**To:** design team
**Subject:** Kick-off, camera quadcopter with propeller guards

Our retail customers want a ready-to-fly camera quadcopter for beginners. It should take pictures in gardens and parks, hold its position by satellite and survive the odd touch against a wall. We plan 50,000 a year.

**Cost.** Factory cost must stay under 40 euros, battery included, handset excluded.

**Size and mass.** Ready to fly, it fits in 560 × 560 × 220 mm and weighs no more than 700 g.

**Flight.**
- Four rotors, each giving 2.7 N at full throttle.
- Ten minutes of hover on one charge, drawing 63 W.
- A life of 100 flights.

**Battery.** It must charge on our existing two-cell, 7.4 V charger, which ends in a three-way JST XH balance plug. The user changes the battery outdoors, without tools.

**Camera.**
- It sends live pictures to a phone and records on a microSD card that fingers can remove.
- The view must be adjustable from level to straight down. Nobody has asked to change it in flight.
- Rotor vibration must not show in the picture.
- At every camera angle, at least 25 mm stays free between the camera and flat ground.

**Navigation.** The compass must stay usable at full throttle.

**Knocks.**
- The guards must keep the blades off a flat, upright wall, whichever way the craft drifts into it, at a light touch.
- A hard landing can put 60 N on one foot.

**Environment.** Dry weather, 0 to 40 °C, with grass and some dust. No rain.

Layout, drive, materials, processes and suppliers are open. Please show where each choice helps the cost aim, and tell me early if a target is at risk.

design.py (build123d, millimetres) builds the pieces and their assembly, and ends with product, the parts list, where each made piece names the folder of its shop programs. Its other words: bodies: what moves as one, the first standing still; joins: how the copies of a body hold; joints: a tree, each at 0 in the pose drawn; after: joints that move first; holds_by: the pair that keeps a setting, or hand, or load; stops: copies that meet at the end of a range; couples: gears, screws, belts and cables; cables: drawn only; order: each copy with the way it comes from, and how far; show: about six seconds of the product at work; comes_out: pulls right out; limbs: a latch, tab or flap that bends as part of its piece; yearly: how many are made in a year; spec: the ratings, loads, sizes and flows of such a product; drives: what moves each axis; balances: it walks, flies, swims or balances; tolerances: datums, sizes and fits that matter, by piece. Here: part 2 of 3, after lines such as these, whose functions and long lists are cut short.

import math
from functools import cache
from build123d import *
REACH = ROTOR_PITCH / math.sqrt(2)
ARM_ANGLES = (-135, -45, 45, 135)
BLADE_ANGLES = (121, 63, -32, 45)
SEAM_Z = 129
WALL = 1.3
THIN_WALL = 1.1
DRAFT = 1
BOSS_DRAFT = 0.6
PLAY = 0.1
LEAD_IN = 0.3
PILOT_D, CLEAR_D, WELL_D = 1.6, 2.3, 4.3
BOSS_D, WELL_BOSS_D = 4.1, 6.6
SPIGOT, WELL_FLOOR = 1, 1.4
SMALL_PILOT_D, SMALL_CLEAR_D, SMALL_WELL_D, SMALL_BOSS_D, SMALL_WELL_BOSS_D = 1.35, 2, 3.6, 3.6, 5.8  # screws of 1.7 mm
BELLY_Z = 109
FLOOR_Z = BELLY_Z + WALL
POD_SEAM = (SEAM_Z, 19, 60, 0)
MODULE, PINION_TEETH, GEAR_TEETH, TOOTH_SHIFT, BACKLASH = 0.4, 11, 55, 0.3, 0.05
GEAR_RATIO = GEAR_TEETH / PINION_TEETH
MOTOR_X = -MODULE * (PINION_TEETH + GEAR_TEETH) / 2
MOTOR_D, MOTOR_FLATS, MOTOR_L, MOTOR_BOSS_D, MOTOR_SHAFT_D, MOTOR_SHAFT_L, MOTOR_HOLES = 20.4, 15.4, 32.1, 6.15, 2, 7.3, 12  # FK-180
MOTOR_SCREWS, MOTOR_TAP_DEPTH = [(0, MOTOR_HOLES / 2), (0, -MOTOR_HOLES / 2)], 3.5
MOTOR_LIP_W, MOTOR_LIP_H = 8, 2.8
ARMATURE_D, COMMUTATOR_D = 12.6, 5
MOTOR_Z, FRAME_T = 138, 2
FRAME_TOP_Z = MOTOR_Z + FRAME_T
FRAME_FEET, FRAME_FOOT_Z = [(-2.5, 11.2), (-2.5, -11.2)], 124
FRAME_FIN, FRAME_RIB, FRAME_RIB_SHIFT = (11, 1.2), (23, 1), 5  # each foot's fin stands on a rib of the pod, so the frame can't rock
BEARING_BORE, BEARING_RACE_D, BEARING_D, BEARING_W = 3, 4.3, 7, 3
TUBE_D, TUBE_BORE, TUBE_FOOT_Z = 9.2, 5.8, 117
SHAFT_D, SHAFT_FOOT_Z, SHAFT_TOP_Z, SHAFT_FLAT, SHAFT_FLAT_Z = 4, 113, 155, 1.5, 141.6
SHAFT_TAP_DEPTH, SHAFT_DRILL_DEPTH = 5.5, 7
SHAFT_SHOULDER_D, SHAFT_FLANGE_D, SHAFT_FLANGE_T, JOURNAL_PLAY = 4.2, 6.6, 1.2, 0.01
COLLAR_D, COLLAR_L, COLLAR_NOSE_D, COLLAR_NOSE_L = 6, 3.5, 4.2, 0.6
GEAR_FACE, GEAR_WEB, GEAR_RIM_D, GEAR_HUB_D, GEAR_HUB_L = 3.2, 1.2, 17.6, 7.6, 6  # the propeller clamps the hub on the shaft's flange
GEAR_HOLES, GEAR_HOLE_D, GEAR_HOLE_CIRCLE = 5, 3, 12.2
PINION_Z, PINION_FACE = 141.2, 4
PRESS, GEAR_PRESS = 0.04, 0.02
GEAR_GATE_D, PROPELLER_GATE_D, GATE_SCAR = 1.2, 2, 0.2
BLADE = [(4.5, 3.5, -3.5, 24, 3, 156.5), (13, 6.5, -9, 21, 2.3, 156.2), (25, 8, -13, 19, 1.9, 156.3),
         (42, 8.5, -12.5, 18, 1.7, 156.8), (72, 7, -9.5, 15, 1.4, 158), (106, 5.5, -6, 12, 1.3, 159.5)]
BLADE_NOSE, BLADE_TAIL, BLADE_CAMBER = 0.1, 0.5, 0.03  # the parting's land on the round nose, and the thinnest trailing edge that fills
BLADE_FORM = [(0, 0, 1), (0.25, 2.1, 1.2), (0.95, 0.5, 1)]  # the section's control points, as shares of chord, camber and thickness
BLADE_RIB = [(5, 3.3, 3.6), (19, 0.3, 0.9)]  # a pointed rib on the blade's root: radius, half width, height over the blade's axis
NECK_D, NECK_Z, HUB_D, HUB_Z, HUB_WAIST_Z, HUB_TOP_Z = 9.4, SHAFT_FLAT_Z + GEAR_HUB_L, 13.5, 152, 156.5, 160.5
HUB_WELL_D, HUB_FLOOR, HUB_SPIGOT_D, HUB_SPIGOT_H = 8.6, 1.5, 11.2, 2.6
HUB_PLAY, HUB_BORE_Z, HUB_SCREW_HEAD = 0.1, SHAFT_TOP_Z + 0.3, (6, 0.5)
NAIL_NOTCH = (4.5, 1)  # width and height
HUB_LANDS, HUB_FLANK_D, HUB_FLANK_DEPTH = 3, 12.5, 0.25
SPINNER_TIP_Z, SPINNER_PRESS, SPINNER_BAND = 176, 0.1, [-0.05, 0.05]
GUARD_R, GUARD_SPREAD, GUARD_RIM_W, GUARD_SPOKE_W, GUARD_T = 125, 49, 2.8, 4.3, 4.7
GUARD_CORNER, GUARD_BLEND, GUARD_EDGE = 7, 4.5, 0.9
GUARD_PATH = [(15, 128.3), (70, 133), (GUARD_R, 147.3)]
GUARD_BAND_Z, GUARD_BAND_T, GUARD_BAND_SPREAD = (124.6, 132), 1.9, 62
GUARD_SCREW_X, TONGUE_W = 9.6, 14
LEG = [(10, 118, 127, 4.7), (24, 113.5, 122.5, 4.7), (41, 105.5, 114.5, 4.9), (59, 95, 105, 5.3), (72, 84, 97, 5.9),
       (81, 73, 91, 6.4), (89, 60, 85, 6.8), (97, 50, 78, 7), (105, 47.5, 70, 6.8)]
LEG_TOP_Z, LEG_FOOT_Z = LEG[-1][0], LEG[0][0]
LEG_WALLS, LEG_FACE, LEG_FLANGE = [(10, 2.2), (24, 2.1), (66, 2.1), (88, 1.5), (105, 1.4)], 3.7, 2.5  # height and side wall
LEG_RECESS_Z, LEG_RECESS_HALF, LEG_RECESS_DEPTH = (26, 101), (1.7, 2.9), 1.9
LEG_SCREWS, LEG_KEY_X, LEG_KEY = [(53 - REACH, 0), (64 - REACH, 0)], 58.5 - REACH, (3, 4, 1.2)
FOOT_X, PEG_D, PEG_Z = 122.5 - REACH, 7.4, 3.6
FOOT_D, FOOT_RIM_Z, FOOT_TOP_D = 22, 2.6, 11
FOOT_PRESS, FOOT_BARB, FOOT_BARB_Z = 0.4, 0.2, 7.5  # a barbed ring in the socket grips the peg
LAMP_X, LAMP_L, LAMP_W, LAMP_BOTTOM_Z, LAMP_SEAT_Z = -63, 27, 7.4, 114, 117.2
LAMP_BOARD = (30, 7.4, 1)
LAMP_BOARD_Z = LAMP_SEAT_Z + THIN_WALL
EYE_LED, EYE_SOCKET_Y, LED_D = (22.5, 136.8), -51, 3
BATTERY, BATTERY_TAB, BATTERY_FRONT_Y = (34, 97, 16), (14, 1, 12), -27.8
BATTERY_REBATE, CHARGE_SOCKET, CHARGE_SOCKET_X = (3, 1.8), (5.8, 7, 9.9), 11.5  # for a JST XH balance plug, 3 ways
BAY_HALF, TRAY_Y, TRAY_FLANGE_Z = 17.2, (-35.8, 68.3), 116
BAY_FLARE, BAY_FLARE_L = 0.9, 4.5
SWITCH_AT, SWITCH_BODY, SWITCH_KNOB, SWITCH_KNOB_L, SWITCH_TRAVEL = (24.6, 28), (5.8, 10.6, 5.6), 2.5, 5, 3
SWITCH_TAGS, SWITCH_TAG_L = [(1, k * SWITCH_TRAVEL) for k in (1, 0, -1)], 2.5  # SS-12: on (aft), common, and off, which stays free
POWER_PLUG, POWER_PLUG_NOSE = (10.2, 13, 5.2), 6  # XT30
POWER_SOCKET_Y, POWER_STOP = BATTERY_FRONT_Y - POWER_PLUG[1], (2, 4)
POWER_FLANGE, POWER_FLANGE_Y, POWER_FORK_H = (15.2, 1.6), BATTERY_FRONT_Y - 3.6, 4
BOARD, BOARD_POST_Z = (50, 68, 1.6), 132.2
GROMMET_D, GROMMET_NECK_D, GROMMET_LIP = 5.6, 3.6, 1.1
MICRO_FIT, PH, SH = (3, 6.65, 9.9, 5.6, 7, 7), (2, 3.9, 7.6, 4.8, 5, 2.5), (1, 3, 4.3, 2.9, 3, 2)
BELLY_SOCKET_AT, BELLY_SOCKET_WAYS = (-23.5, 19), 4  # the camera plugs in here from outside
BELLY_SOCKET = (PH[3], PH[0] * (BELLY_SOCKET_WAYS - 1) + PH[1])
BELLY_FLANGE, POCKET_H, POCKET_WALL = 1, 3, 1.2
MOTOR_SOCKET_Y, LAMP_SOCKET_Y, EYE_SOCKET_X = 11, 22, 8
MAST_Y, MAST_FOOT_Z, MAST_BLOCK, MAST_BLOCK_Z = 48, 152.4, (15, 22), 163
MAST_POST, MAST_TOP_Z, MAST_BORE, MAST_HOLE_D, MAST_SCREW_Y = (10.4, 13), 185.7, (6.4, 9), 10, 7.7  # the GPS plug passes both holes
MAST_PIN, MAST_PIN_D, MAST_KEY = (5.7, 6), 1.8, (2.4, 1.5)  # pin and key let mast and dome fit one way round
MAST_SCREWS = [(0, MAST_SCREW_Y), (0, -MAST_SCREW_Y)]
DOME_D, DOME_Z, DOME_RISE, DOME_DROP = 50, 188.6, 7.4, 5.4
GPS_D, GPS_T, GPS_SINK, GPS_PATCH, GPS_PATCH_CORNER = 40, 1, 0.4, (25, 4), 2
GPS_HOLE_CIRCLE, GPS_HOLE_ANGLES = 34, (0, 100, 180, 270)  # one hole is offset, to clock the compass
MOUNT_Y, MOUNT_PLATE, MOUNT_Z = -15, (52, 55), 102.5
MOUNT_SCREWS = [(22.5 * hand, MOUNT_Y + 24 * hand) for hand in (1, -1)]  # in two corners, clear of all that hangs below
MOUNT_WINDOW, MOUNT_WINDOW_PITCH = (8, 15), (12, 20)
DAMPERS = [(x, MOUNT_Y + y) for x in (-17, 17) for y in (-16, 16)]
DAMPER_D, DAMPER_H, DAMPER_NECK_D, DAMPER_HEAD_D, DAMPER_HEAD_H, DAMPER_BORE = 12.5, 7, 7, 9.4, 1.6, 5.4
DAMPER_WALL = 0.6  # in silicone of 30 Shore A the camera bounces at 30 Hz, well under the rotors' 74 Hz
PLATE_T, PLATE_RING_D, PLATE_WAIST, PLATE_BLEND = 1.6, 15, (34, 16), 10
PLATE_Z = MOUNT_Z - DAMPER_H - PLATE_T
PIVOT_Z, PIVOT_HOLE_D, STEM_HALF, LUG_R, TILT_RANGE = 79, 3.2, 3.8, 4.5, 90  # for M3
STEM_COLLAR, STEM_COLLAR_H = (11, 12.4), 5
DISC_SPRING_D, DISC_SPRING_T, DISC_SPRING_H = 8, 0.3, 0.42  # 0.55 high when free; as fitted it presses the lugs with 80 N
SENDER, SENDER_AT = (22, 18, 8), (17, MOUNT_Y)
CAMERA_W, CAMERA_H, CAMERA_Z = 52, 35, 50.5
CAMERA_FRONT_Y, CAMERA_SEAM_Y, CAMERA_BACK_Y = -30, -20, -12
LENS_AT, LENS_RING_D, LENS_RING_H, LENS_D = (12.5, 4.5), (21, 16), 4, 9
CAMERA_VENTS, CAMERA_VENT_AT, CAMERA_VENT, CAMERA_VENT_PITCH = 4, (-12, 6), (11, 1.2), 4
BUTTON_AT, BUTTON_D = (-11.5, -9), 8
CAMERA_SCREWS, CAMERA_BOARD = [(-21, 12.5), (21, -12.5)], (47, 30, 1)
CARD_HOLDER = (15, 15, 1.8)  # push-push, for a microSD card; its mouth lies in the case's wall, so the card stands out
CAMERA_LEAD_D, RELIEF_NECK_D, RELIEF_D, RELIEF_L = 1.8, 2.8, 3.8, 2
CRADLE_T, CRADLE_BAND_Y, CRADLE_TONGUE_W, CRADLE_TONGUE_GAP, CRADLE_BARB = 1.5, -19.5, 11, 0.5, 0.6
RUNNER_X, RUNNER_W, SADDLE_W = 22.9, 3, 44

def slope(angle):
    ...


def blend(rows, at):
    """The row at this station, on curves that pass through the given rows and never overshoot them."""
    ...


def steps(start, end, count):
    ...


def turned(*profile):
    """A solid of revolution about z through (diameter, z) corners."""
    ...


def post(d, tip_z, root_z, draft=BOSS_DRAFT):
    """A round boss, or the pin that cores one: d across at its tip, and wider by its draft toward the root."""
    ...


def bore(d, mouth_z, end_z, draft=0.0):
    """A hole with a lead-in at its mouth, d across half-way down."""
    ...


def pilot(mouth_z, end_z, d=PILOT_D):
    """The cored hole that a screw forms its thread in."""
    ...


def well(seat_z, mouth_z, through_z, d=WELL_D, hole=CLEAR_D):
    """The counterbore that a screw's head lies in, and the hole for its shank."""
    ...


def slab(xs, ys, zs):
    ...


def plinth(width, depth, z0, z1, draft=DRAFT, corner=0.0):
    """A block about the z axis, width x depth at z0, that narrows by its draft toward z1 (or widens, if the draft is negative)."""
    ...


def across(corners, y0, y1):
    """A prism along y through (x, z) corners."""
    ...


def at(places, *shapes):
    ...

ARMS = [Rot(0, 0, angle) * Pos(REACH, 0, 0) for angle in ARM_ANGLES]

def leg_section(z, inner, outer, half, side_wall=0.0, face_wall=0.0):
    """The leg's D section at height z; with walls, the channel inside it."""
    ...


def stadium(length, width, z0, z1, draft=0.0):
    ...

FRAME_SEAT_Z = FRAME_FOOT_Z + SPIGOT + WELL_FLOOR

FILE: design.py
def make_motor_frame():
    """Carries the motor and both bearings of the rotor shaft. The frame is."""
    foot_x, foot_y = FRAME_FEET[0]
    with BuildPart() as frame:
        with BuildSketch(Plane.XY.offset(MOTOR_Z)):
            with Locations((MOTOR_X, 0)):
                Circle(MOTOR_D / 2 + 1.6)
                Rectangle(MOTOR_FLATS + 1, MOTOR_D + 4, mode=Mode.INTERSECT)
            with Locations((foot_x, 0)):
                SlotOverall(2 * foot_y + 7.2, 7.2, rotation=90)
            Circle(TUBE_D / 2 + 0.6)
        extrude(amount=FRAME_T)
        # two lips take the round sides of the can
        with BuildPart(), Locations((MOTOR_X, 0)):
            add(post(MOTOR_D + 2.8, MOTOR_Z - MOTOR_LIP_H, MOTOR_Z, 0))
            add(bore(MOTOR_D + 3 * PLAY, MOTOR_Z - MOTOR_LIP_H, MOTOR_Z), mode=Mode.SUBTRACT)
            add(plinth(MOTOR_LIP_W, MOTOR_D + 4, MOTOR_Z - MOTOR_LIP_H, MOTOR_Z, 0), mode=Mode.INTERSECT)
        add([post(TUBE_D, TUBE_FOOT_Z, MOTOR_Z), *at(FRAME_FEET, post(WELL_BOSS_D, FRAME_FOOT_Z, MOTOR_Z), plinth(*FRAME_FIN, FRAME_FOOT_Z, MOTOR_Z, -BOSS_DRAFT)),
             Pos(foot_x + 1, 0) * plinth(1, 2 * foot_y, FRAME_SEAT_Z, MOTOR_Z, -BOSS_DRAFT)])
        # seats for two bearings 683, 3 x 7 x 3; the shaft's shoulder and its collar trap them
        add([post(TUBE_BORE, TUBE_FOOT_Z + BEARING_W, FRAME_TOP_Z - 1),
             bore(BEARING_D - PRESS, FRAME_TOP_Z, FRAME_TOP_Z - BEARING_W), bore(BEARING_D - PRESS, TUBE_FOOT_Z, TUBE_FOOT_Z + BEARING_W)], mode=Mode.SUBTRACT)
        # each foot sits over a boss of the shell
        socket_top = FRAME_FOOT_Z + SPIGOT
        add(at(FRAME_FEET, well(FRAME_SEAT_Z, FRAME_TOP_Z + 1, socket_top), bore(BOSS_D + PLAY, FRAME_FOOT_Z, socket_top)), mode=Mode.SUBTRACT)
        # face of a 180 motor
        add(Pos(MOTOR_X, 0) * bore(MOTOR_BOSS_D + PLAY / 2, MOTOR_Z, FRAME_TOP_Z + 1), mode=Mode.SUBTRACT)
        with Locations((MOTOR_X, 0, FRAME_TOP_Z)), Locations(*MOTOR_SCREWS):
            Hole(CLEAR_D / 2, FRAME_T)
    return frame.part


def gear_outline(teeth, shift):
    """Involute teeth of 20 degrees, the first on +x."""
    pitch_r, pressure = MODULE * teeth / 2, math.radians(20)
    base_r, tip_r, root_r = pitch_r * math.cos(pressure), pitch_r + MODULE * (1 + shift), pitch_r - MODULE * (1.25 - shift)
    involute = lambda a: math.tan(a) - a
    half_tooth = (MODULE * (math.pi / 2 + 2 * shift * math.tan(pressure)) - BACKLASH) / 2 / pitch_r
    half_at = lambda r: half_tooth + involute(pressure) - involute(math.acos(min(base_r / r, 1)))
    flank = steps(max(base_r, root_r), tip_r, 3)
    edges = []
    for k in range(teeth):
        point = lambda r, way, n=k: Vector(r, 0).rotate(Axis.Z, math.degrees(2 * math.pi * n / teeth + way * half_at(r)))
        for way in (-1, 1):
            edges.append(Edge.make_three_point_arc(*(point(r, way) for r in flank)))
            if root_r < base_r:
                edges.append(Edge.make_line(point(root_r, way), point(base_r, way)))
        edges += [Edge.make_line(point(tip_r, -1), point(tip_r, 1)), Edge.make_line(point(root_r, 1), point(root_r, -1, k + 1))]
    return Face(Wire(edges))


def flatted_bore(d, z0, z1, draft=0.0):
    """The bore that takes the rotor shaft's flat, with a lead-in at z0."""
    flat, more = SHAFT_FLAT + (d - SHAFT_D) / 2, slope(draft) * (z1 - z0) / 2
    with BuildPart() as hole:
        add(bore(d, z0, z1, draft))
        key = [(flat + more + 2 * LEAD_IN, z0 - LEAD_IN), (d, z0 - LEAD_IN), (d, z1), (flat - more, z1), (flat + more, z0 + LEAD_IN)]
        add(across(key, -d, d), mode=Mode.SUBTRACT)
    return hole.part


def gate_relief(gate_d, side, z):
    """Gear and propeller are clamped face to face: each has a shallow step that takes the scar of the other's gate."""
    half = gate_d / 2 + GATE_SCAR
    return slab((0, side * NECK_D), (-half, half), (z - GATE_SCAR, z + GATE_SCAR))


def make_main_gear():
    recess = (GEAR_FACE - GEAR_WEB) / 2
    with BuildPart() as gear:
        with BuildSketch():
            add(gear_outline(GEAR_TEETH, -TOOTH_SHIFT))
        extrude(amount=GEAR_FACE)
        with BuildSketch(Plane.XY, Plane.XY.offset(GEAR_FACE - recess)):
            Circle(GEAR_RIM_D / 2)
        extrude(amount=recess, mode=Mode.SUBTRACT)
        with BuildSketch():
            Circle(GEAR_HUB_D / 2)
        extrude(amount=GEAR_HUB_L)
        with Locations((0, 0, GEAR_FACE)), PolarLocations(GEAR_HOLE_CIRCLE / 2, GEAR_HOLES):
            Hole(GEAR_HOLE_D / 2)
        add([flatted_bore(SHAFT_D - GEAR_PRESS, 0, GEAR_HUB_L + 1), gate_relief(PROPELLER_GATE_D, 1, GEAR_HUB_L)], mode=Mode.SUBTRACT)
    return gear.part


PINION_D = MODULE * (PINION_TEETH + 2 + 2 * TOOTH_SHIFT)


def make_pinion():
    with BuildPart() as pinion:
        with BuildSketch():
            add(gear_outline(PINION_TEETH, TOOTH_SHIFT))
        extrude(amount=PINION_FACE)
        add(bore(MOTOR_SHAFT_D, 0, PINION_FACE + 1), mode=Mode.SUBTRACT)
    return pinion.part


JOURNAL_D = BEARING_BORE - JOURNAL_PLAY
SHAFT_FLANGE_Z = SHAFT_FLAT_Z - SHAFT_FLANGE_T


def make_rotor_shaft():
    """Slides into the two bearings by hand."""
    with BuildPart() as shaft:
        with BuildSketch(Plane.XZ):
            Polygon((0, SHAFT_FOOT_Z), (JOURNAL_D / 2, SHAFT_FOOT_Z), (JOURNAL_D / 2, FRAME_TOP_Z),
                    (SHAFT_SHOULDER_D / 2, FRAME_TOP_Z), (SHAFT_SHOULDER_D / 2, SHAFT_FLANGE_Z), (SHAFT_FLANGE_D / 2, SHAFT_FLANGE_Z),
                    (SHAFT_FLANGE_D / 2, SHAFT_FLAT_Z), (SHAFT_D / 2, SHAFT_FLAT_Z), (SHAFT_D / 2, SHAFT_TOP_Z), (0, SHAFT_TOP_Z), align=None)
        revolve(axis=Axis.Z)
        ends = shaft.edges().filter_by(GeomType.CIRCLE).sort_by(Axis.Z)
        chamfer([ends[0], ends[-1]], LEAD_IN)
        add(slab((SHAFT_FLAT, SHAFT_D), (-SHAFT_D, SHAFT_D), (SHAFT_FLAT_Z, SHAFT_TOP_Z)), mode=Mode.SUBTRACT)
        with Locations((0, 0, SHAFT_TOP_Z)):
            Hole(1, SHAFT_TAP_DEPTH)  # M2
            Hole(PILOT_D / 2, SHAFT_DRILL_DEPTH)
    return shaft.part


COLLAR_BORE = BEARING_BORE - 0.03


def make_collar():
    """Pressed on under the lower bearing, it takes the rotor's lift. The collar is."""
    with BuildPart() as collar:
        with BuildSketch(Plane.XZ):
            Polygon((0, -COLLAR_L), (COLLAR_D / 2, -COLLAR_L), (COLLAR_D / 2, -COLLAR_NOSE_L),
                    (COLLAR_NOSE_D / 2, -COLLAR_NOSE_L), (COLLAR_NOSE_D / 2, 0), (0, 0), align=None)
        revolve(axis=Axis.Z)
        add(bore(COLLAR_BORE, 0, -COLLAR_L - 1), mode=Mode.SUBTRACT)
    return collar.part


def blade_line(row):
    """Trailing edge, control point and leading edge of a blade's mean line."""
    radius, lead, trail, angle, _, z = row
    tail, nose = (Vector(radius, y, z + y * slope(angle)) for y in (trail, lead))
    return tail, tail + (nose - tail) * 0.6 + Vector(0, 0, 2 * BLADE_CAMBER * (lead - trail)), nose


def blade_section(row):
    """An aerofoil about the mean line: a round nose, thickest before the middle, and tapered to the trailing edge."""
    tail, _, nose = blade_line(row)
    arch, thick = Vector(0, 0, BLADE_CAMBER * (nose.Y - tail.Y)), row[4]
    poles = [(nose, BLADE_NOSE), *[(nose + (tail - nose) * along + arch * camber, thick * share) for along, camber, share in BLADE_FORM], (tail, BLADE_TAIL)]
    upper, lower = ([spot + Vector(0, 0, way * depth / 2) for spot, depth in poles] for way in (1, -1))
    return Wire([Edge.make_bezier(*upper[::-1]), Edge.make_line(upper[0], lower[0]), Edge.make_bezier(*lower), Edge.make_line(lower[-1], upper[-1])])


def blade_rib_section(radius, half, height):
    _, _, _, angle, _, z = blend(BLADE, radius)
    return Wire.make_polygon([(radius, y, z + rise) for y, rise in ((-half, 0.3 - half * slope(angle)), (half, 0.3 + half * slope(angle)), (0.4 * half, height), (-0.2 * half, height))])


BLADE_STATIONS = [blend(BLADE, r) for r in steps(BLADE[0][0], BLADE[-1][0], 14)]
HUB_SEAT_Z = HUB_BORE_Z + HUB_FLOOR


def make_ccw_propeller():
    spigot_top = HUB_TOP_Z + HUB_SPIGOT_H
    with BuildPart() as propeller:
        add(turned((0, NECK_Z), (NECK_D, NECK_Z), (NECK_D + 0.2, HUB_Z - 1), (HUB_D - 0.6, HUB_Z + 1), (HUB_D, HUB_WAIST_Z), (HUB_D - 0.2, HUB_TOP_Z),
                   (HUB_SPIGOT_D, HUB_TOP_Z), (HUB_SPIGOT_D, spigot_top - LEAD_IN), (HUB_SPIGOT_D - 2 * LEAD_IN, spigot_top), (0, spigot_top)))
        # three lands on the spigot grip the spinner, whose rim springs in over the flanks between them
        for place in PolarLocations((HUB_FLANK_D - HUB_SPIGOT_D) / 2 + HUB_FLANK_DEPTH, HUB_LANDS).locations:
            with BuildSketch(Plane.XY.offset(HUB_TOP_Z)):
                Circle(HUB_D / 2)
                with Locations(place):
                    Circle(HUB_FLANK_D / 2, mode=Mode.SUBTRACT)
            extrude(amount=HUB_SPIGOT_H, mode=Mode.SUBTRACT)
        blade = Solid.make_loft([blade_section(row) for row in BLADE_STATIONS])
        rib = Solid.make_loft([blade_rib_section(*row) for row in BLADE_RIB], ruled=True)
        for shape in (blade, rib):
            add([shape, shape.rotate(Axis.Z, 180)])
        # two notches let a fingernail under the spinner's rim
        width, height = NAIL_NOTCH
        notch = plinth(width, width, HUB_TOP_Z + PLAY, HUB_TOP_Z - height, 5)
        add(at([(0, hand * (HUB_SPIGOT_D + PLAY + width) / 2) for hand in (1, -1)], notch), mode=Mode.SUBTRACT)
        # the screw clamps the neck on the gear's hub; the shaft's end stays clear of the floor
        add([well(HUB_SEAT_Z, spigot_top + 1, SHAFT_TOP_Z - 1, HUB_WELL_D), flatted_bore(SHAFT_D + HUB_PLAY, NECK_Z, HUB_BORE_Z, BOSS_DRAFT)], mode=Mode.SUBTRACT)
        add(gate_relief(GEAR_GATE_D, -1, NECK_Z), mode=Mode.SUBTRACT)
    return propeller.part


def make_cw_propeller():
    with BuildPart() as propeller:
        add(make_ccw_propeller())
        mirror(about=Plane.XZ, mode=Mode.REPLACE)
    return propeller.part


def make_spinner():
    height, outer, inner = SPINNER_TIP_Z - HUB_TOP_Z, HUB_D / 2, (HUB_SPIGOT_D - SPINNER_PRESS) / 2
    with BuildPart() as spinner:
        with BuildSketch(Plane.XZ):
            with BuildLine():
                Bezier((outer, 0), (outer - 0.1, 0.55 * height), (2.2, height), (0, height))
                Line((0, height), (0, height - 1.5))
                Bezier((0, height - 1.5), (1.5, height - 1.5), (inner - 0.7, 0.55 * height), (inner, HUB_SPIGOT_H))
                Polyline((inner, HUB_SPIGOT_H), (inner, LEAD_IN), (inner + LEAD_IN, 0), (outer, 0))
            make_face()
        revolve(axis=Axis.Z)
    return spinner.part


def guard_surface(rise, reach, floor_z):
    """All that lies under the dished surface that the guard's spokes follow, raised by rise."""
    path = [Vector(r, 0, z + rise) for r, z in GUARD_PATH]
    arc = Edge.make_three_point_arc(*path)
    end = path[-1] + arc.tangent_at(1) * 6
    corners = [end, Vector(reach, 0, end.Z), Vector(reach, 0, floor_z), Vector(0, 0, floor_z), Vector(0, 0, path[0].Z), path[0]]
    profile = Wire([Edge.make_three_point_arc(*path[:2], end), *(Edge.make_line(a, b) for a, b in zip(corners, corners[1:]))])
    return Solid.revolve(Face(profile), 360, Axis.Z).rotate(Axis.Z, 180)


def make_guard():
    band_r, (band_low, band_high), root_z = POD_SEAM[1] + PLAY, GUARD_BAND_Z, GUARD_PATH[0][1]
    with BuildPart() as guard:
        with BuildSketch(Plane.XY.offset(band_low - 5)) as plan:
            Circle(GUARD_R + GUARD_RIM_W / 2)
            Circle(GUARD_R - GUARD_RIM_W / 2, mode=Mode.SUBTRACT)
            with PolarLocations(0, 3, -GUARD_SPREAD, 2 * GUARD_SPREAD, endpoint=True):
                Rectangle(GUARD_R, GUARD_SPOKE_W, align=(Align.MIN, Align.CENTER))
            for hand in (1, -1):
                side = Vector(0, hand).rotate(Axis.Z, hand * GUARD_SPREAD)
                split(bisect_by=Plane(side * GUARD_SPOKE_W / 2, z_dir=side), keep=Keep.BOTTOM)
            Circle(band_r + 1, mode=Mode.SUBTRACT)
            for radius, corner in ((GUARD_R - GUARD_RIM_W / 2, GUARD_BLEND), (GUARD_R + GUARD_RIM_W / 2, GUARD_CORNER)):
                fillet([v for v in plan.vertices() if abs(math.hypot(v.X, v.Y) - radius) < 0.01 and abs(v.Y) > 1], corner)
        extrude(amount=40)
        add(guard_surface(GUARD_T / 2, GUARD_R + 20, 100), mode=Mode.INTERSECT)
        add(guard_surface(-GUARD_T / 2, GUARD_R + 20, 100), mode=Mode.SUBTRACT)
        dished = guard.faces().sort_by(SortBy.AREA)[-2:]
        fillet([e for face in dished for e in face.edges() if math.hypot(e.center().X, e.center().Y) > band_r + 3], GUARD_EDGE)
        # the band that hugs the pod
        with BuildSketch(Plane.XZ.rotated((0, 0, -GUARD_BAND_SPREAD))):
            outer = band_r + GUARD_BAND_T
            Polygon((band_r + 0.1, band_low), (outer - 0.3, band_low), (outer, root_z),
                    (outer - 0.3, band_high), (band_r + 0.1, band_high), (band_r, root_z), align=None)
        revolve(axis=Axis.Z, revolution_arc=2 * GUARD_BAND_SPREAD)
        # the tongue plugs into the pod and takes the screw
        inner = GUARD_SCREW_X - 3.4
        add(Pos((inner + band_r + 0.6) / 2, 0) * plinth(band_r + 0.6 - inner, TONGUE_W, SEAM_Z - PLAY, band_low, DRAFT, 1.5))
        add(Pos(GUARD_SCREW_X, 0) * pilot(band_low, SEAM_Z + 1), mode=Mode.SUBTRACT)
    return guard.part


LEG_STATIONS = [blend(LEG, z) for z in steps(LEG_FOOT_Z, LEG_TOP_Z, 15)]


def leg_channel(less=0.0):
    """The hollow of the leg, open toward the fuselage and downward; less leaves thinner walls."""
    heights = steps(LEG_FOOT_Z, LEG_TOP_Z - LEG_FLANGE + less, len(LEG_STATIONS))
    return Solid.make_loft([leg_section(*blend(LEG, z), blend(LEG_WALLS, z)[1] - less, LEG_FACE - less) for z in heights])


def leg_recess():
    """The long recess in the leg's outer face; it runs out at its upper end."""
    sections = []
    for t in steps(0, 1, 15):
        z, _, outer, _ = blend(LEG, LEG_RECESS_Z[0] + t * (LEG_RECESS_Z[1] - LEG_RECESS_Z[0]))
        half, floor = LEG_RECESS_HALF[0] + t * (LEG_RECESS_HALF[1] - LEG_RECESS_HALF[0]), outer - REACH - LEG_RECESS_DEPTH + 2.2 * max(0, (t - 0.8) / 0.2) ** 2
        sections.append(Wire.make_polygon([(floor, -half + 0.4, z), (floor + 3, -half - 0.5, z), (floor + 3, half + 0.5, z), (floor, half - 0.4, z)]))
    return Solid.make_loft(sections)


def peg_channel():
    return Solid.make_loft([leg_section(z, *LEG[0][1:], LEG_WALLS[0][1] - less, LEG_FACE - less) for z, less in ((LEG_FOOT_Z, 0), (PEG_Z - 1, 0.1))], ruled=True)


def make_leg():
    with BuildPart() as leg:
        add(Solid.make_loft([leg_section(*row) for row in LEG_STATIONS]))
        add([leg_channel(), leg_recess()], mode=Mode.SUBTRACT)
        # the peg for the foot, and key and screw holes in the flange
        add(Pos(FOOT_X, 0) * turned((0, PEG_Z), (PEG_D - 4 * LEAD_IN, PEG_Z), (PEG_D - 0.16, PEG_Z + 2 * LEAD_IN), (PEG_D, LEG_FOOT_Z), (0, LEG_FOOT_Z)))
        add(peg_channel(), mode=Mode.SUBTRACT)
        add(Pos(LEG_KEY_X, 0) * plinth(*LEG_KEY[:2], LEG_TOP_Z, LEG_TOP_Z + LEG_KEY[2], 5))
        add(at(LEG_SCREWS, post(CLEAR_D, LEG_TOP_Z - LEG_FLANGE - 1, LEG_TOP_Z + 1, 0)), mode=Mode.SUBTRACT)
    return leg.part


def make_foot():
    socket = PEG_D - FOOT_PRESS
    with BuildPart() as foot:
        with BuildSketch(Plane.XZ):
            with BuildLine():
                Polyline((FOOT_TOP_D / 2, LEG_FOOT_Z), (socket / 2 + LEAD_IN, LEG_FOOT_Z), (socket / 2, LEG_FOOT_Z - LEAD_IN),
                         (socket / 2, FOOT_BARB_Z + 0.8), (socket / 2 - FOOT_BARB, FOOT_BARB_Z), (socket / 2, FOOT_BARB_Z - FOOT_BARB),
                         (socket / 2 - 0.07, PEG_Z - 0.2), (0, PEG_Z - 0.2),
                         (0, 1.4), (5, 1.4), (5.2, 4.2), (6.4, 4.2), (7.4, 0), (FOOT_D / 2 - 2, 0))
                Bezier((FOOT_D / 2 - 2, 0), (FOOT_D / 2 - 0.3, 0.4), (FOOT_D / 2, FOOT_RIM_Z))
                Bezier((FOOT_D / 2, FOOT_RIM_Z), (FOOT_D / 2 - 1.2, 6), (FOOT_TOP_D / 2, LEG_FOOT_Z))
            make_face()
        revolve(axis=Axis.Z)
    return foot.part


def make_lamp_lens():
    """A trough that stands in the arm's keel."""
    length, width, thick = LAMP_BOARD
    with BuildPart() as lens:
        add(stadium(LAMP_L, LAMP_W, LAMP_SEAT_Z, LAMP_BOTTOM_Z, DRAFT))
        fillet(lens.edges().group_by(Axis.Z)[0], 1.2)
        add(plinth(length + 2.4, width + 2.4, LAMP_SEAT_Z, LAMP_BOARD_Z + thick + 0.2, DRAFT, 1.5))
        add([stadium(LAMP_L - 2 * THIN_WALL, LAMP_W - 2 * THIN_WALL, LAMP_BOARD_Z, LAMP_BOTTOM_Z + THIN_WALL + 0.1, DRAFT),
             plinth(length + 2 * PLAY, width + 2 * PLAY, LAMP_BOARD_Z, LAMP_BOARD_Z + 3, -DRAFT, 0.6)], mode=Mode.SUBTRACT)
    return lens.part


def make_lamp_board():
    with BuildPart() as board:
        with BuildSketch():
            RectangleRounded(*LAMP_BOARD[:2], 1)
        extrude(amount=LAMP_BOARD[2])
    return board.part


# ---------------------------------------------------------------- mast and dome

def mast_key(more=0.0):
    """The lug in the dome's socket; grown by more, its notch in the back of the mast's rim."""
    (width, height), back = MAST_KEY, MAST_POST[1] / 2
    return slab((-width / 2 - more, width / 2 + more), (MAST_BORE[1] / 2 + 0.1 - 3 * more, back), (MAST_TOP_Z - height - more, MAST_TOP_Z + more))


def make_mast():
    pin_z = MAST_FOOT_Z - WALL
    with BuildPart() as mast:
        add(plinth(*MAST_BLOCK, MAST_FOOT_Z, MAST_BLOCK_Z, DRAFT, 1.6))
        add(plinth(*MAST_POST, MAST_BLOCK_Z, MAST_TOP_Z, DRAFT, 3))
        chamfer(mast.edges().group_by(Axis.Z)[-1], LEAD_IN)
        # two ears on the block's shoulder
        add(at([(hand * (MAST_BLOCK[0] / 2 - 0.95), 0) for hand in (1, -1)], plinth(1.4, MAST_BLOCK[1] - 5, MAST_BLOCK_Z, MAST_BLOCK_Z + 0.8)))
        with BuildPart(mode=Mode.SUBTRACT):
            add(plinth(MAST_BLOCK[0] - 2 * WALL, MAST_BLOCK[1] - 2 * WALL, MAST_FOOT_Z, MAST_BLOCK_Z - WALL, DRAFT, 0.6))
            boss = plinth(BOSS_D, BOSS_D + 2, MAST_FOOT_Z, MAST_BLOCK_Z, -BOSS_DRAFT, 1.9)
            add(at([(0, hand * (MAST_SCREW_Y + 1)) for hand in (1, -1)], boss), mode=Mode.SUBTRACT)
            add(plinth(MAST_POST[0] - 2 * WALL, MAST_POST[1] - 2 * WALL, MAST_BLOCK_Z - WALL, MAST_TOP_Z, DRAFT, 1.8))
        add(Pos(*MAST_PIN) * turned((0, pin_z), (MAST_PIN_D - 2 * LEAD_IN, pin_z), (MAST_PIN_D, pin_z + LEAD_IN), (MAST_PIN_D + 0.25, MAST_BLOCK_Z - 1), (0, MAST_BLOCK_Z - 1)))
        add([*at(MAST_SCREWS, pilot(MAST_FOOT_Z, MAST_BLOCK_Z - 2)), mast_key(PLAY)], mode=Mode.SUBTRACT)
    return mast.part


def dome(height, wall=0.0):
    """Half of the dome, above its rim or (with a negative height) below it."""
    with BuildPart() as half:
        with BuildSketch(Plane.XZ.rotated((0, 0, 45))):
            with Locations((0, DOME_Z)):
                Ellipse(DOME_D / 2 - wall, abs(height) - wall)
                Rectangle(DOME_D, DOME_D, align=(Align.MIN, Align.MIN if height > 0 else Align.MAX), mode=Mode.INTERSECT)
        revolve(axis=Axis.Z)
    return half.part


GPS_SCREWS = [tuple(Vector(GPS_HOLE_CIRCLE / 2, 0).rotate(Axis.Z, angle))[:2] for angle in GPS_HOLE_ANGLES]
GPS_Z = DOME_Z - GPS_SINK - GPS_T
DOME_SEAT_Z = GPS_Z - WALL
MAST_TIP = [size - 2 * slope(DRAFT) * (MAST_TOP_Z - MAST_BLOCK_Z) for size in MAST_POST]


def make_dome_base():
    with BuildPart() as base:
        add(dome(-DOME_DROP))
        with BuildPart(mode=Mode.SUBTRACT):
            add(dome(-DOME_DROP, THIN_WALL + 0.1))
            add([*at(GPS_SCREWS, post(SMALL_WELL_BOSS_D, GPS_Z, DOME_Z - DOME_DROP)),
                 plinth(MAST_TIP[0] + 2.6, MAST_TIP[1] + 2.6, MAST_TOP_Z + THIN_WALL, DOME_Z - DOME_DROP, -DRAFT, 3.8)], mode=Mode.SUBTRACT)
        add([*at(GPS_SCREWS, well(DOME_SEAT_Z, DOME_Z - DOME_DROP, DOME_Z, SMALL_WELL_D, SMALL_CLEAR_D)), plinth(*MAST_BORE, MAST_TOP_Z - 1, DOME_Z, 0, 1.2),
             plinth(MAST_TIP[0] + PLAY, MAST_TIP[1] + PLAY, MAST_TOP_Z, DOME_Z - DOME_DROP - 1, -DRAFT, 2.6)], mode=Mode.SUBTRACT)
        add(mast_key())
    return base.part


def make_dome_top():
    with BuildPart() as top:
        add(dome(DOME_RISE))
        with BuildPart(mode=Mode.SUBTRACT):
            add(dome(DOME_RISE, THIN_WALL + 0.1))
            add(at(GPS_SCREWS, post(SMALL_BOSS_D, DOME_Z - 1, DOME_Z + DOME_RISE)), mode=Mode.SUBTRACT)
        add(at(GPS_SCREWS, post(SMALL_BOSS_D - 0.1, GPS_Z + GPS_T, DOME_Z + 0.5)))
        add(at(GPS_SCREWS, pilot(GPS_Z + GPS_T, DOME_Z + 4.1, SMALL_PILOT_D)), mode=Mode.SUBTRACT)
    return top.part


# ---------------------------------------------------------------- camera and its mount

MOUNT_SEAT_Z = BELLY_Z - WELL_FLOOR


def make_mount_plate():
    with BuildPart() as plate:
        add(Pos(0, MOUNT_Y) * plinth(*MOUNT_PLATE, BELLY_Z, MOUNT_Z, 2, 3.5))
        with BuildPart(mode=Mode.SUBTRACT):
            add(Pos(0, MOUNT_Y) * plinth(*(size - 2 * THIN_WALL for size in MOUNT_PLATE), BELLY_Z, MOUNT_Z + PLATE_T, 2, 2.4))
            add(at(MOUNT_SCREWS, post(WELL_BOSS_D, BELLY_Z, MOUNT_Z)), mode=Mode.SUBTRACT)
            add([Pos(x + math.copysign(1.5, x), y + math.copysign(1.5, x)) * plinth(WELL_BOSS_D + 1, WELL_BOSS_D + 1, BELLY_Z, MOUNT_Z, -DRAFT) for x, y in MOUNT_SCREWS], mode=Mode.SUBTRACT)
        add([*at(MOUNT_SCREWS, well(MOUNT_SEAT_Z, MOUNT_Z - 1, BELLY_Z + 1)), *at(DAMPERS, post(DAMPER_NECK_D, MOUNT_Z - 1, BELLY_Z, 0))], mode=Mode.SUBTRACT)
        with BuildSketch(Plane.XY.offset(MOUNT_Z)):
            with Locations((0, MOUNT_Y)), GridLocations(*MOUNT_WINDOW_PITCH, 2, 2):
                RectangleRounded(*MOUNT_WINDOW, 2)
        extrude(amount=PLATE_T, mode=Mode.SUBTRACT)
    return plate.part


def damper_ball(wall):
    """The ball between the plates, one wall further in."""
    with BuildPart() as ball:
        with BuildSketch(Plane.XZ):
            with Locations((DAMPER_NECK_D / 2, 0)):
                Ellipse((DAMPER_D - DAMPER_NECK_D) / 2 - wall, DAMPER_H / 2 - wall)
            Rectangle(DAMPER_NECK_D / 2, DAMPER_H - 2 * wall, align=(Align.MIN, Align.CENTER))
        revolve(axis=Axis.Z)
    return ball.part

def make_damper():
    """A thin-walled rubber ball with a head at each end; z = 0 is its middle."""
    chin = DAMPER_H / 2 + PLATE_T
    end = chin + DAMPER_HEAD_H
    stud = [(DAMPER_NECK_D, chin), (DAMPER_HEAD_D, chin), (DAMPER_HEAD_D, chin + 0.6), (DAMPER_NECK_D, end), (0, end)]
    with BuildPart() as damper:
        add([damper_ball(0), turned(*stud, *[(d, -z) for d, z in stud[::-1]])])
        add([damper_ball(DAMPER_WALL), post(DAMPER_BORE, -end, end, 0)], mode=Mode.SUBTRACT)
    return damper.part


SHOULDER = LUG_R + PLAY
PIVOT = Plane.YZ.location * Pos(MOUNT_Y, PIVOT_Z)


def make_damper_plate():
    with BuildPart() as plate:
        with BuildSketch(Plane.XY.offset(PLATE_Z)) as plan:
            with Locations((0, MOUNT_Y)):
                Rectangle(*PLATE_WAIST)
                for x, y in DAMPERS[:2]:
                    SlotCenterToCenter(2 * math.hypot(x, y - MOUNT_Y), PLATE_RING_D, rotation=math.degrees(math.atan2(y - MOUNT_Y, x)))
            fillet([v for v in plan.vertices() if abs(v.X) < 1], PLATE_BLEND)
            with Locations(*DAMPERS):
                Circle(DAMPER_NECK_D / 2, mode=Mode.SUBTRACT)
        extrude(amount=PLATE_T)
        # the hollow stem ends in one half of the tilt joint
        add(Pos(0, MOUNT_Y) * plinth(2 * STEM_HALF + 0.4, 2 * LUG_R + 0.4, PIVOT_Z + SHOULDER, PLATE_Z, -DRAFT))
        with BuildSketch(Plane.YZ):
            with Locations((MOUNT_Y, PIVOT_Z)):
                Circle(LUG_R)
                Rectangle(2 * LUG_R, SHOULDER, align=(Align.CENTER, Align.MIN))
                Circle(PIVOT_HOLE_D / 2, mode=Mode.SUBTRACT)
        extrude(amount=-STEM_HALF)
        add(Pos(0, MOUNT_Y) * plinth(*STEM_COLLAR, PLATE_Z - STEM_COLLAR_H, PLATE_Z, -DRAFT, 1.5))
        add(Pos(0, MOUNT_Y) * plinth(*(size - 2 * PLATE_T for size in STEM_COLLAR), PLATE_Z - STEM_COLLAR_H + PLATE_T, PLATE_Z + PLATE_T, -DRAFT), mode=Mode.SUBTRACT)
        add(Pos(0, MOUNT_Y) * plinth(2 * (STEM_HALF - WALL), 2 * (LUG_R - WALL), PIVOT_Z + SHOULDER + WALL, PLATE_Z + PLATE_T, -DRAFT), mode=Mode.SUBTRACT)
    return plate.part


FACING = Plane.XZ.location * Pos(0, CAMERA_Z)  # x to the right, y up, z toward the nose, on the camera's axis
NUT_FLATS, NUT_H, NUT_COLLAR_H = 5.5, 2.4, 1.6
CRADLE_BACK_Y = MOUNT_Y + LUG_R


def case_form(y0, y1, more=0.0):
    """The camera's outside between two stations, grown by more; it narrows from its seam."""
    less = 2 * slope(DRAFT) * abs(y0 - CAMERA_SEAM_Y)
    return FACING * plinth(CAMERA_W + 2 * more - less, CAMERA_H + 2 * more - less, -y0, -y1, DRAFT, max(1.5 + more, 0.6))


def cradle_gap():
    """The cradle is open under the camera, for its card slot."""
    return FACING * Pos(0, -CAMERA_H / 2) * plinth(CAMERA_W - 10, 8, -CRADLE_BACK_Y, -CRADLE_BAND_Y + 1, -DRAFT)


def barb_window():
    """The way from the back for the steel that forms the barb."""
    return FACING * Pos(0, CAMERA_H / 2 + CRADLE_TONGUE_GAP + 2 * PLAY - 1.5) * plinth(CRADLE_TONGUE_W + 1, 3, -CAMERA_FRONT_Y + PLAY, -CRADLE_BACK_Y - 1, -BOSS_DRAFT)


def make_cradle():
    top, side = CAMERA_Z + CAMERA_H / 2 + PLAY, CAMERA_W / 2 + PLAY
    bottom, hook_y = 2 * CAMERA_Z - top, CAMERA_FRONT_Y - PLAY
    tongue_z, barb_z, tip_y = top + CRADLE_TONGUE_GAP, top - 3 * PLAY - CRADLE_BARB, hook_y - 2.6
    with BuildPart() as cradle:
        add(FACING * plinth(2 * (side + CRADLE_T), top - bottom + 2 * CRADLE_T, -CRADLE_BAND_Y, -CRADLE_BACK_Y, DRAFT, 3))
        add(case_form(CRADLE_BAND_Y, CAMERA_BACK_Y, PLAY), mode=Mode.SUBTRACT)
        add([FACING * plinth(CAMERA_W - 7, CAMERA_H - 3, -CAMERA_BACK_Y + 1, -CRADLE_BACK_Y - 1, 0, 3), cradle_gap()], mode=Mode.SUBTRACT)
        # the tongue springs over the camera's top and hooks its face
        with BuildPart():
            with BuildSketch(Plane.YZ):
                Polygon((CRADLE_BAND_Y, tongue_z - 0.05), (hook_y, tongue_z + 0.07), (hook_y, barb_z), (hook_y - 0.5, barb_z), (tip_y, tongue_z),
                        (tip_y, tongue_z + THIN_WALL), (CRADLE_BAND_Y, tongue_z + WALL), align=None)
            extrude(amount=CAMERA_W / 4, both=True)
            with BuildSketch(Plane.XY.offset(top - 2)):
                half = CRADLE_TONGUE_W / 2
                Polygon((-2.2 * half, CRADLE_BAND_Y), (-half - 0.1, hook_y + 3), (-half, tip_y), (half, tip_y),
                        (half + 0.1, hook_y + 3), (2.2 * half, CRADLE_BAND_Y), align=None)
            extrude(amount=5, mode=Mode.INTERSECT)
        # two runners carry its lower corners
        for hand in (1, -1):
            add(FACING * Pos(hand * RUNNER_X, bottom - CAMERA_Z - CRADLE_T / 2) * plinth(RUNNER_W, CRADLE_T - 0.1, -CRADLE_BAND_Y, -hook_y + 0.5, BOSS_DRAFT))
        # a saddle spreads the stem's load
        add(FACING * Pos(0, top + CRADLE_T - CAMERA_Z) * plinth(SADDLE_W, 2, -CRADLE_BAND_Y, -CRADLE_BACK_Y, DRAFT, 0.6))
        stem_h = PIVOT_Z - SHOULDER - top - 0.6
        add(FACING * Pos(0, top + 0.6 + stem_h / 2 - CAMERA_Z) * plinth(2 * STEM_HALF + 0.6, stem_h, -CRADLE_BAND_Y, -CRADLE_BACK_Y, BOSS_DRAFT))
        add(FACING * Pos(0, top + CRADLE_T + 2.2 - CAMERA_Z) * plinth(2 * (STEM_HALF - WALL), 2, -CRADLE_BACK_Y, -CRADLE_BAND_Y - WALL, DRAFT), mode=Mode.SUBTRACT)
        add(barb_window(), mode=Mode.SUBTRACT)
        # the lug's square corner stops the camera at level, its side at straight down
        with BuildSketch(Plane.YZ):
            with Locations((MOUNT_Y, PIVOT_Z)):
                Circle(LUG_R)
                Rectangle(2 * LUG_R, SHOULDER + 0.3, align=(Align.CENTER, Align.MAX))
                Rectangle(LUG_R, SHOULDER, align=(Align.MAX, Align.MIN))
                Circle(PIVOT_HOLE_D / 2, mode=Mode.SUBTRACT)
        extrude(amount=STEM_HALF)
        with BuildSketch(Plane.YZ.offset(STEM_HALF)):
            with Locations((MOUNT_Y, PIVOT_Z)):
                RegularPolygon(NUT_FLATS / 2 + PLAY / 2, 6, major_radius=False)
        extrude(amount=-NUT_H, mode=Mode.SUBTRACT)
    return cradle.part


CAMERA_BOARD_Y = CAMERA_SEAM_Y - CAMERA_BOARD[2]
CAMERA_SEAT_Y = CAMERA_SEAM_Y + WELL_FLOOR


def camera_lead_notch():
    size = RELIEF_NECK_D + PLAY
    return slab((-CAMERA_W / 2 - 1, -CAMERA_W / 2 + 2), (CAMERA_SEAM_Y - size, CAMERA_SEAM_Y), (CAMERA_Z - size / 2, CAMERA_Z + size / 2))


def make_camera_front():
    face, (base_d, top_d) = -CAMERA_FRONT_Y, LENS_RING_D
    ring_top, on_lens = face + LENS_RING_H, FACING * Pos(*LENS_AT)
    with BuildPart() as front:
        add(case_form(CAMERA_SEAM_Y, CAMERA_FRONT_Y))
        add(on_lens * turned((0, face), (base_d, face), (base_d - 1, face + 1), (top_d + 0.6, face + 1.8), (top_d, ring_top),
                             (top_d - 2.4, ring_top), (LENS_D + 1.6, ring_top - 0.9), (0, ring_top - 0.9)))
        with BuildPart(mode=Mode.SUBTRACT):
            add(case_form(CAMERA_SEAM_Y, CAMERA_FRONT_Y + THIN_WALL, -THIN_WALL))
            add(on_lens * turned((0, face - 2), (base_d - 2, face - 2), (base_d - 2.4, face - 0.2), (top_d - 2, face + 0.8),
                                 (top_d - 2.4, ring_top - 2), (0, ring_top - 2)))
            add([FACING * boss for boss in at(CAMERA_SCREWS, post(SMALL_BOSS_D, -CAMERA_BOARD_Y, face))], mode=Mode.SUBTRACT)
        add([FACING * hole for hole in at(CAMERA_SCREWS, pilot(-CAMERA_BOARD_Y, face - 1.5, SMALL_PILOT_D))], mode=Mode.SUBTRACT)
        add([on_lens * post(LENS_D + 2 * PLAY, face, ring_top + 1, 0), camera_lead_notch()], mode=Mode.SUBTRACT)
        with BuildSketch(Plane(FACING).offset(face)):
            with Locations(CAMERA_VENT_AT), GridLocations(1, CAMERA_VENT_PITCH, 1, CAMERA_VENTS):
                SlotOverall(*CAMERA_VENT)
        extrude(amount=-THIN_WALL, mode=Mode.SUBTRACT)
        # the button is a boss of the face, and the lead's trigger core works the shutter
        with BuildSketch(Plane(FACING).offset(face)):
            with Locations(BUTTON_AT):
                Circle(BUTTON_D / 2)
        extrude(amount=0.6, taper=20)
    return front.part


def barb_track(wall=0.0):
    """The shallow track in the camera's top that the cradle's barb passes along."""
    return FACING * Pos(0, CAMERA_H / 2) * plinth(CRADLE_TONGUE_W + 1 + 2 * wall, 2 * (CRADLE_BARB + 0.25 + wall), -CAMERA_SEAM_Y, -CAMERA_BACK_Y, -DRAFT)


def card_slot():
    width, depth, bottom = CARD_HOLDER[0] + 4 * PLAY, CARD_HOLDER[2] + 2 * PLAY, CAMERA_Z - CAMERA_H / 2
    return slab((-width / 2, width / 2), (CAMERA_SEAM_Y, CAMERA_SEAM_Y + depth), (bottom - 1, bottom + 2))


def make_camera_back():
    with BuildPart() as back:
        add(case_form(CAMERA_SEAM_Y, CAMERA_BACK_Y))
        with BuildPart(mode=Mode.SUBTRACT):
            add(case_form(CAMERA_SEAM_Y, CAMERA_BACK_Y - THIN_WALL, -THIN_WALL))
            add([barb_track(THIN_WALL), *(FACING * boss for boss in at(CAMERA_SCREWS, post(SMALL_WELL_BOSS_D, -CAMERA_SEAM_Y, -CAMERA_BACK_Y)))], mode=Mode.SUBTRACT)
        add([barb_track(), card_slot()], mode=Mode.SUBTRACT)
        screw_well = well(-CAMERA_SEAT_Y, -CAMERA_BACK_Y - 1, -CAMERA_SEAM_Y + 1, SMALL_WELL_D, SMALL_CLEAR_D)
        add([FACING * hole for hole in at(CAMERA_SCREWS, screw_well)], mode=Mode.SUBTRACT)
    return back.part


# ---------------------------------------------------------------- bought parts

def make_tapping_screw(d, length):
    with BuildPart() as screw:
        add(turned((0, -length), (0.2 * d, -length), (d, 0.8 * d - length), (d, 0), (1.9 * d, 0), (1.9 * d, 0.48 * d), (1.3 * d, 0.83 * d), (0, 0.83 * d)))
    return screw.part


def make_pan_screw(d, length, head_d):
    with BuildPart() as screw:
        add(turned((0, -length), (0.76 * d, -length), (d, 0.12 * d - length), (d, 0), (head_d, 0), (head_d, 0.36 * d), (0.58 * head_d, 0.8 * d), (0, 0.8 * d)))
    return screw.part


def make_propeller_screw():
    head_d, head_t = HUB_SCREW_HEAD
    with BuildPart() as screw:
        add([make_pan_screw(2, 6, 4), post(head_d, head_t, 0, 0)])
    return screw.part


def make_nut():
    with BuildPart() as nut:
        with BuildSketch():
            RegularPolygon(NUT_FLATS / 2, 6, major_radius=False)
        extrude(amount=NUT_H)
        add(turned((0, NUT_H), (5.2, NUT_H), (4.4, NUT_H + NUT_COLLAR_H), (0, NUT_H + NUT_COLLAR_H)))
        Hole(1.5)  # M3
    return nut.part


def make_disc_spring():
    cone = DISC_SPRING_H - DISC_SPRING_T
    with BuildPart() as spring:
        add(turned((PIVOT_HOLE_D, 0), (DISC_SPRING_D, cone), (DISC_SPRING_D, DISC_SPRING_H), (PIVOT_HOLE_D, DISC_SPRING_T)))
    return spring.part


def make_ring(inner, outer):
    with BuildPart() as ring:
        add(turned((inner, 0), (outer, 0), (outer, BEARING_W), (inner, BEARING_W)))
    return ring.part


MOTOR_TAGS = [(-MOTOR_FLATS / 2 - 1, y, 2 - MOTOR_L) for y in (2.2, -2.2)]


def make_motor_can():
    with BuildPart() as can:
        with BuildSketch():
            Circle(MOTOR_D / 2)
            Rectangle(MOTOR_FLATS, MOTOR_D, mode=Mode.INTERSECT)
        extrude(amount=-MOTOR_L)
        chamfer(can.edges().group_by(Axis.Z)[0], 0.8)
        add([post(MOTOR_BOSS_D, 1.6, 0, 0), post(9, -MOTOR_L - 2, -MOTOR_L, 0)])
        add([slab((x, x + 1.2), (y - 0.8, y + 0.8), (z - 0.2, z + 0.2)) for x, y, z in MOTOR_TAGS])
        add([post(MOTOR_SHAFT_D + 0.04, -MOTOR_L - 1, 2, 0), post(ARMATURE_D + 0.6, 1.5 - MOTOR_L, -4, 0)], mode=Mode.SUBTRACT)
        add(at(MOTOR_SCREWS, post(2, -MOTOR_TAP_DEPTH, 0, 0)), mode=Mode.SUBTRACT)  # M2
    return can.part


def make_motor_armature():
    """Its shaft's end is knurled for the pinion."""
    knurl_z = PINION_Z - MOTOR_Z
    with BuildPart() as armature:
        add(turned((0, -MOTOR_L - 0.9), (MOTOR_SHAFT_D, -MOTOR_L - 0.9), (MOTOR_SHAFT_D, knurl_z), (MOTOR_SHAFT_D + PRESS, knurl_z),
                   (MOTOR_SHAFT_D + PRESS, MOTOR_SHAFT_L - 0.2), (MOTOR_SHAFT_D - 0.4, MOTOR_SHAFT_L), (0, MOTOR_SHAFT_L)))
        add([post(ARMATURE_D, 7 - MOTOR_L, -4.2, 0), post(COMMUTATOR_D, 1.7 - MOTOR_L, 7 - MOTOR_L, 0)])
    return armature.part


def power_section(less=0.0):
    """The keyed section of an XT30 plug, across y: its square side, toward +x, is plus, and its chamfered side is minus."""
    w, h = POWER_PLUG[0] / 2 - less, POWER_PLUG[2] - less
    return [(w, less), (w, h), (1.2 - w, h), (-w, h - 1.2), (-w, less + 1.2), (1.2 - w, less)]


def make_battery():
    """A cased pack; the nose of its XT30 plug stands out of its front. Its back has the socket that it is charged by, and a folded ribbon that pulls it out."""
    (width, length, height), (rebate_w, rebate_h) = BATTERY, BATTERY_REBATE
    with BuildPart() as battery:
        Box(*BATTERY, align=(Align.CENTER, Align.MIN, Align.MIN))
        fillet(battery.edges().filter_by(Axis.Y).group_by(Axis.Z)[-1], 2.5)
        chamfer(battery.edges().group_by(Axis.Y)[0], 1)
        add(across(power_section(0.65), 0.2 - POWER_PLUG_NOSE, 1))
        chamfer(battery.edges().group_by(Axis.Y)[0], 0.5)
        with BuildSketch():
            inner = width / 2 - rebate_w
            Polygon((inner - 1, 0), (width, 0), (width, length), (inner, length), (inner, BAY_FLARE_L), align=None)
            mirror(about=Plane.YZ)
        extrude(amount=rebate_h, mode=Mode.SUBTRACT)
        with Locations((0, length, height / 2)):
            Box(*BATTERY_TAB, align=(Align.CENTER, Align.MIN, Align.CENTER))
            with Locations((CHARGE_SOCKET_X, 0)):
                Box(*CHARGE_SOCKET, align=(Align.CENTER, Align.MAX, Align.CENTER), mode=Mode.SUBTRACT)
    return battery.part


def make_power_socket():
    with BuildPart() as socket:
        add(across(power_section(), 0, POWER_PLUG[1]))
        add(Pos(0, POWER_FLANGE_Y - POWER_SOCKET_Y) * plinth(*POWER_FLANGE, 0, POWER_PLUG[2], 0))
        add(across(power_section(0.6), POWER_PLUG[1] - POWER_PLUG_NOSE, POWER_PLUG[1]), mode=Mode.SUBTRACT)
    return socket.part


def make_socket(series, ways):
    """Its mouth is at the origin and faces +x; the slot in its roof is the key."""
    pitch, beyond, depth, height, inside, _ = series
    half = (pitch * (ways - 1) + beyond) / 2
    with BuildPart() as socket:
        add(slab((-depth, 0), (-half, half), (0, height)))
        add([slab((-inside, 0), (0.6 - half, half - 0.6), (0.6, height - 0.6)), slab((-inside, 0), (-0.6, 0.6), (1, height))], mode=Mode.SUBTRACT)
    return socket.part


def make_belly_socket():
    """Its flange lies on the walls of the pocket, and takes the pull of the plug."""
    (height, width), seat = BELLY_SOCKET, BELLY_PORT.position.Z - FLOOR_Z - POCKET_H
    with BuildPart() as socket:
        add(slab((seat - BELLY_FLANGE, seat), (-width / 2 - BELLY_FLANGE, width / 2 + BELLY_FLANGE), (-BELLY_FLANGE, height + BELLY_FLANGE)))
        add(make_socket(PH, BELLY_SOCKET_WAYS))
    return socket.part


def make_plug(series, ways):
    pitch, beyond, _, height, inside, out = series
    half = (pitch * (ways - 1) + beyond + PRESS) / 2
    with BuildPart() as plug:
        add([slab((-inside, out), (0.6 - half, half - 0.6), (0.6, height - 0.6)), slab((1 - inside, out), (-0.5, 0.5), (1, height))])
    return plug.part


def make_grommet():
    top = 2 * GROMMET_LIP + BOARD[2]
    with BuildPart() as grommet:
        add(turned((2.1, 0), (GROMMET_D, 0), (GROMMET_D, GROMMET_LIP), (GROMMET_NECK_D, GROMMET_LIP),
                   (GROMMET_NECK_D, top - GROMMET_LIP), (GROMMET_D, top - GROMMET_LIP), (GROMMET_D, top), (2.1, top)))
    return grommet.part


def make_strain_relief():
    """Moulded on the camera's lead; its neck lies in the case's wall, which begins at z = 0."""
    inside = -THIN_WALL - PLAY
    with BuildPart() as relief:
        add(turned((CAMERA_LEAD_D, inside - 0.8), (RELIEF_D, inside - 0.8), (RELIEF_D, inside), (RELIEF_NECK_D, inside),
                   (RELIEF_NECK_D, 0), (RELIEF_D, 0), (RELIEF_NECK_D, RELIEF_L), (CAMERA_LEAD_D, RELIEF_L)))
    return relief.part


def make_switch_body():
    with BuildPart() as body:
        Box(*SWITCH_BODY, align=(Align.CENTER, Align.CENTER, Align.MIN))
        add(at(SWITCH_TAGS, plinth(0.5, 1.2, SWITCH_BODY[2], SWITCH_BODY[2] + SWITCH_TAG_L, 0)))
        add(plinth(SWITCH_KNOB + PLAY, SWITCH_KNOB + SWITCH_TRAVEL, 0, 2.5, 0), mode=Mode.SUBTRACT)
        add(plinth(4.4, 4 + SWITCH_TRAVEL + PLAY, 0.5, 2.5, 0), mode=Mode.SUBTRACT)
    return body.part


def make_switch_knob():
    with BuildPart() as knob:
        add([plinth(SWITCH_KNOB, SWITCH_KNOB, -SWITCH_KNOB_L, 1, 0), plinth(4.3, 4, 0.55, 2.45, 0)])
    return knob.part


def make_led():
    with BuildPart() as led:
        add([turned((0, 0), (3.8, 0), (3.8, 1), (3, 1), (3, 3.66), (2.4, 4.6), (1.2, 5.1), (0, 5.16)), *at([(1.25, 0), (-1.25, 0)], plinth(0.5, 0.5, -4, 0, 0))])
    return led.part


def make_gps_unit():
    side, thick = GPS_PATCH
    with BuildPart() as unit:
        with BuildSketch():
            Circle(GPS_D / 2)
            with Locations(*GPS_SCREWS):
                Circle(SMALL_CLEAR_D / 2, mode=Mode.SUBTRACT)
        extrude(amount=GPS_T)
        with BuildSketch(Plane.XY.offset(GPS_T)):
            RectangleRounded(side, side, GPS_PATCH_CORNER)
        extrude(amount=thick)
        add(slab((7, 13.5), (-5, 5), (-1.8, 0)))
    return unit.part


def make_camera_module():
    """Board, sensor holder and lens barrel; z = 0 is the back of the board."""
    (width, height, thick), (card_w, card_l, card_t), mouth = CAMERA_BOARD, CARD_HOLDER, PLAY - CAMERA_H / 2
    with BuildPart() as module:
        with BuildSketch():
            RectangleRounded(width, height, 1.5)
            with Locations(*CAMERA_SCREWS):
                Circle(SMALL_CLEAR_D / 2, mode=Mode.SUBTRACT)
            # a tongue of the board carries the card's holder out to the wall
            with Locations((0, -height / 2)):
                Rectangle(card_w + 2, CAMERA_H - height - 2 * WALL)
        extrude(amount=thick)
        tip = CAMERA_SEAM_Y - CAMERA_FRONT_Y + LENS_RING_H - 0.9
        add([Pos(*LENS_AT) * plinth(13, 13, thick, thick + 4, 0),
             Pos(*LENS_AT) * turned((0, thick), (LENS_D, thick), (LENS_D, tip), (LENS_D - 2, tip), (LENS_D - 3.5, tip - 0.7), (0, tip - 0.2)),
             Pos(-8, 2) * plinth(11, 11, thick, thick + 1.2, 0), slab((-card_w / 2, card_w / 2), (mouth, mouth + card_l), (-card_t, 0))])
    return module.part


def make_video_sender():
    with BuildPart() as sender:
        Box(*SENDER, align=(Align.CENTER, Align.CENTER, Align.MAX))
        fillet(sender.edges().filter_by(Axis.Z), 1)
        add(Pos(-1, 3 - SENDER[1] / 2) * turned((0, -SENDER[2] - 5), (3.4, -SENDER[2] - 5), (4.6, -SENDER[2] - 4), (4.6, -SENDER[2]), (0, -SENDER[2])))
    return sender.part


# ---------------------------------------------------------------- places

UPWARD = Rot(180, 0, 0)  # a screw that is driven upward
ROTORS = [arm * Rot(0, 0, blade - angle) for arm, angle, blade in zip(ARMS, ARM_ANGLES, BLADE_ANGLES)]
MOTORS = [arm * Pos(MOTOR_X, 0, MOTOR_Z) for arm in ARMS]
ARMATURES = [motor * Rot(0, 0, -GEAR_RATIO * (blade - angle)) for motor, angle, blade in zip(MOTORS, ARM_ANGLES, BLADE_ANGLES)]
BEARINGS_Z = (FRAME_TOP_Z - BEARING_W, TUBE_FOOT_Z)
MAST = Pos(0, MAST_Y)
LAMP_BOARDS = [arm * Pos(LAMP_X, 0, LAMP_BOARD_Z + LAMP_BOARD[2]) * UPWARD for arm in ARMS]
EYE_LEDS = [Plane.XZ.offset(-EYE_SOCKET_Y - 1).location * Pos(hand * EYE_LED[0], EYE_LED[1]) for hand in (1, -1)]
BELLY_PORT = Pos(*BELLY_SOCKET_AT, TRAY_FLANGE_Z - PLAY - PH[2]) * Rot(0, 90, 0) * Pos(0, 0, -PH[3] / 2)
RELIEF = Pos(-CAMERA_W / 2, CAMERA_SEAM_Y - (RELIEF_NECK_D + PLAY) / 2, CAMERA_Z) * Rot(0, -90, 0)
PIVOT_HEAD_X = -STEM_HALF - DISC_SPRING_H
CORNERS = [(math.copysign(1, arm.position.X), math.copysign(1, arm.position.Y)) for arm in ARMS]

# Sockets on the flight board: x and y of the mouth, and the way it faces
MOTOR_SOCKETS = [(sx * BOARD[0] / 2, sy * MOTOR_SOCKET_Y, 90 - 90 * sx) for sx, sy in CORNERS]
LAMP_SOCKETS = [(sx * BOARD[0] / 2, sy * LAMP_SOCKET_Y, 90 - 90 * sx) for sx, sy in CORNERS]
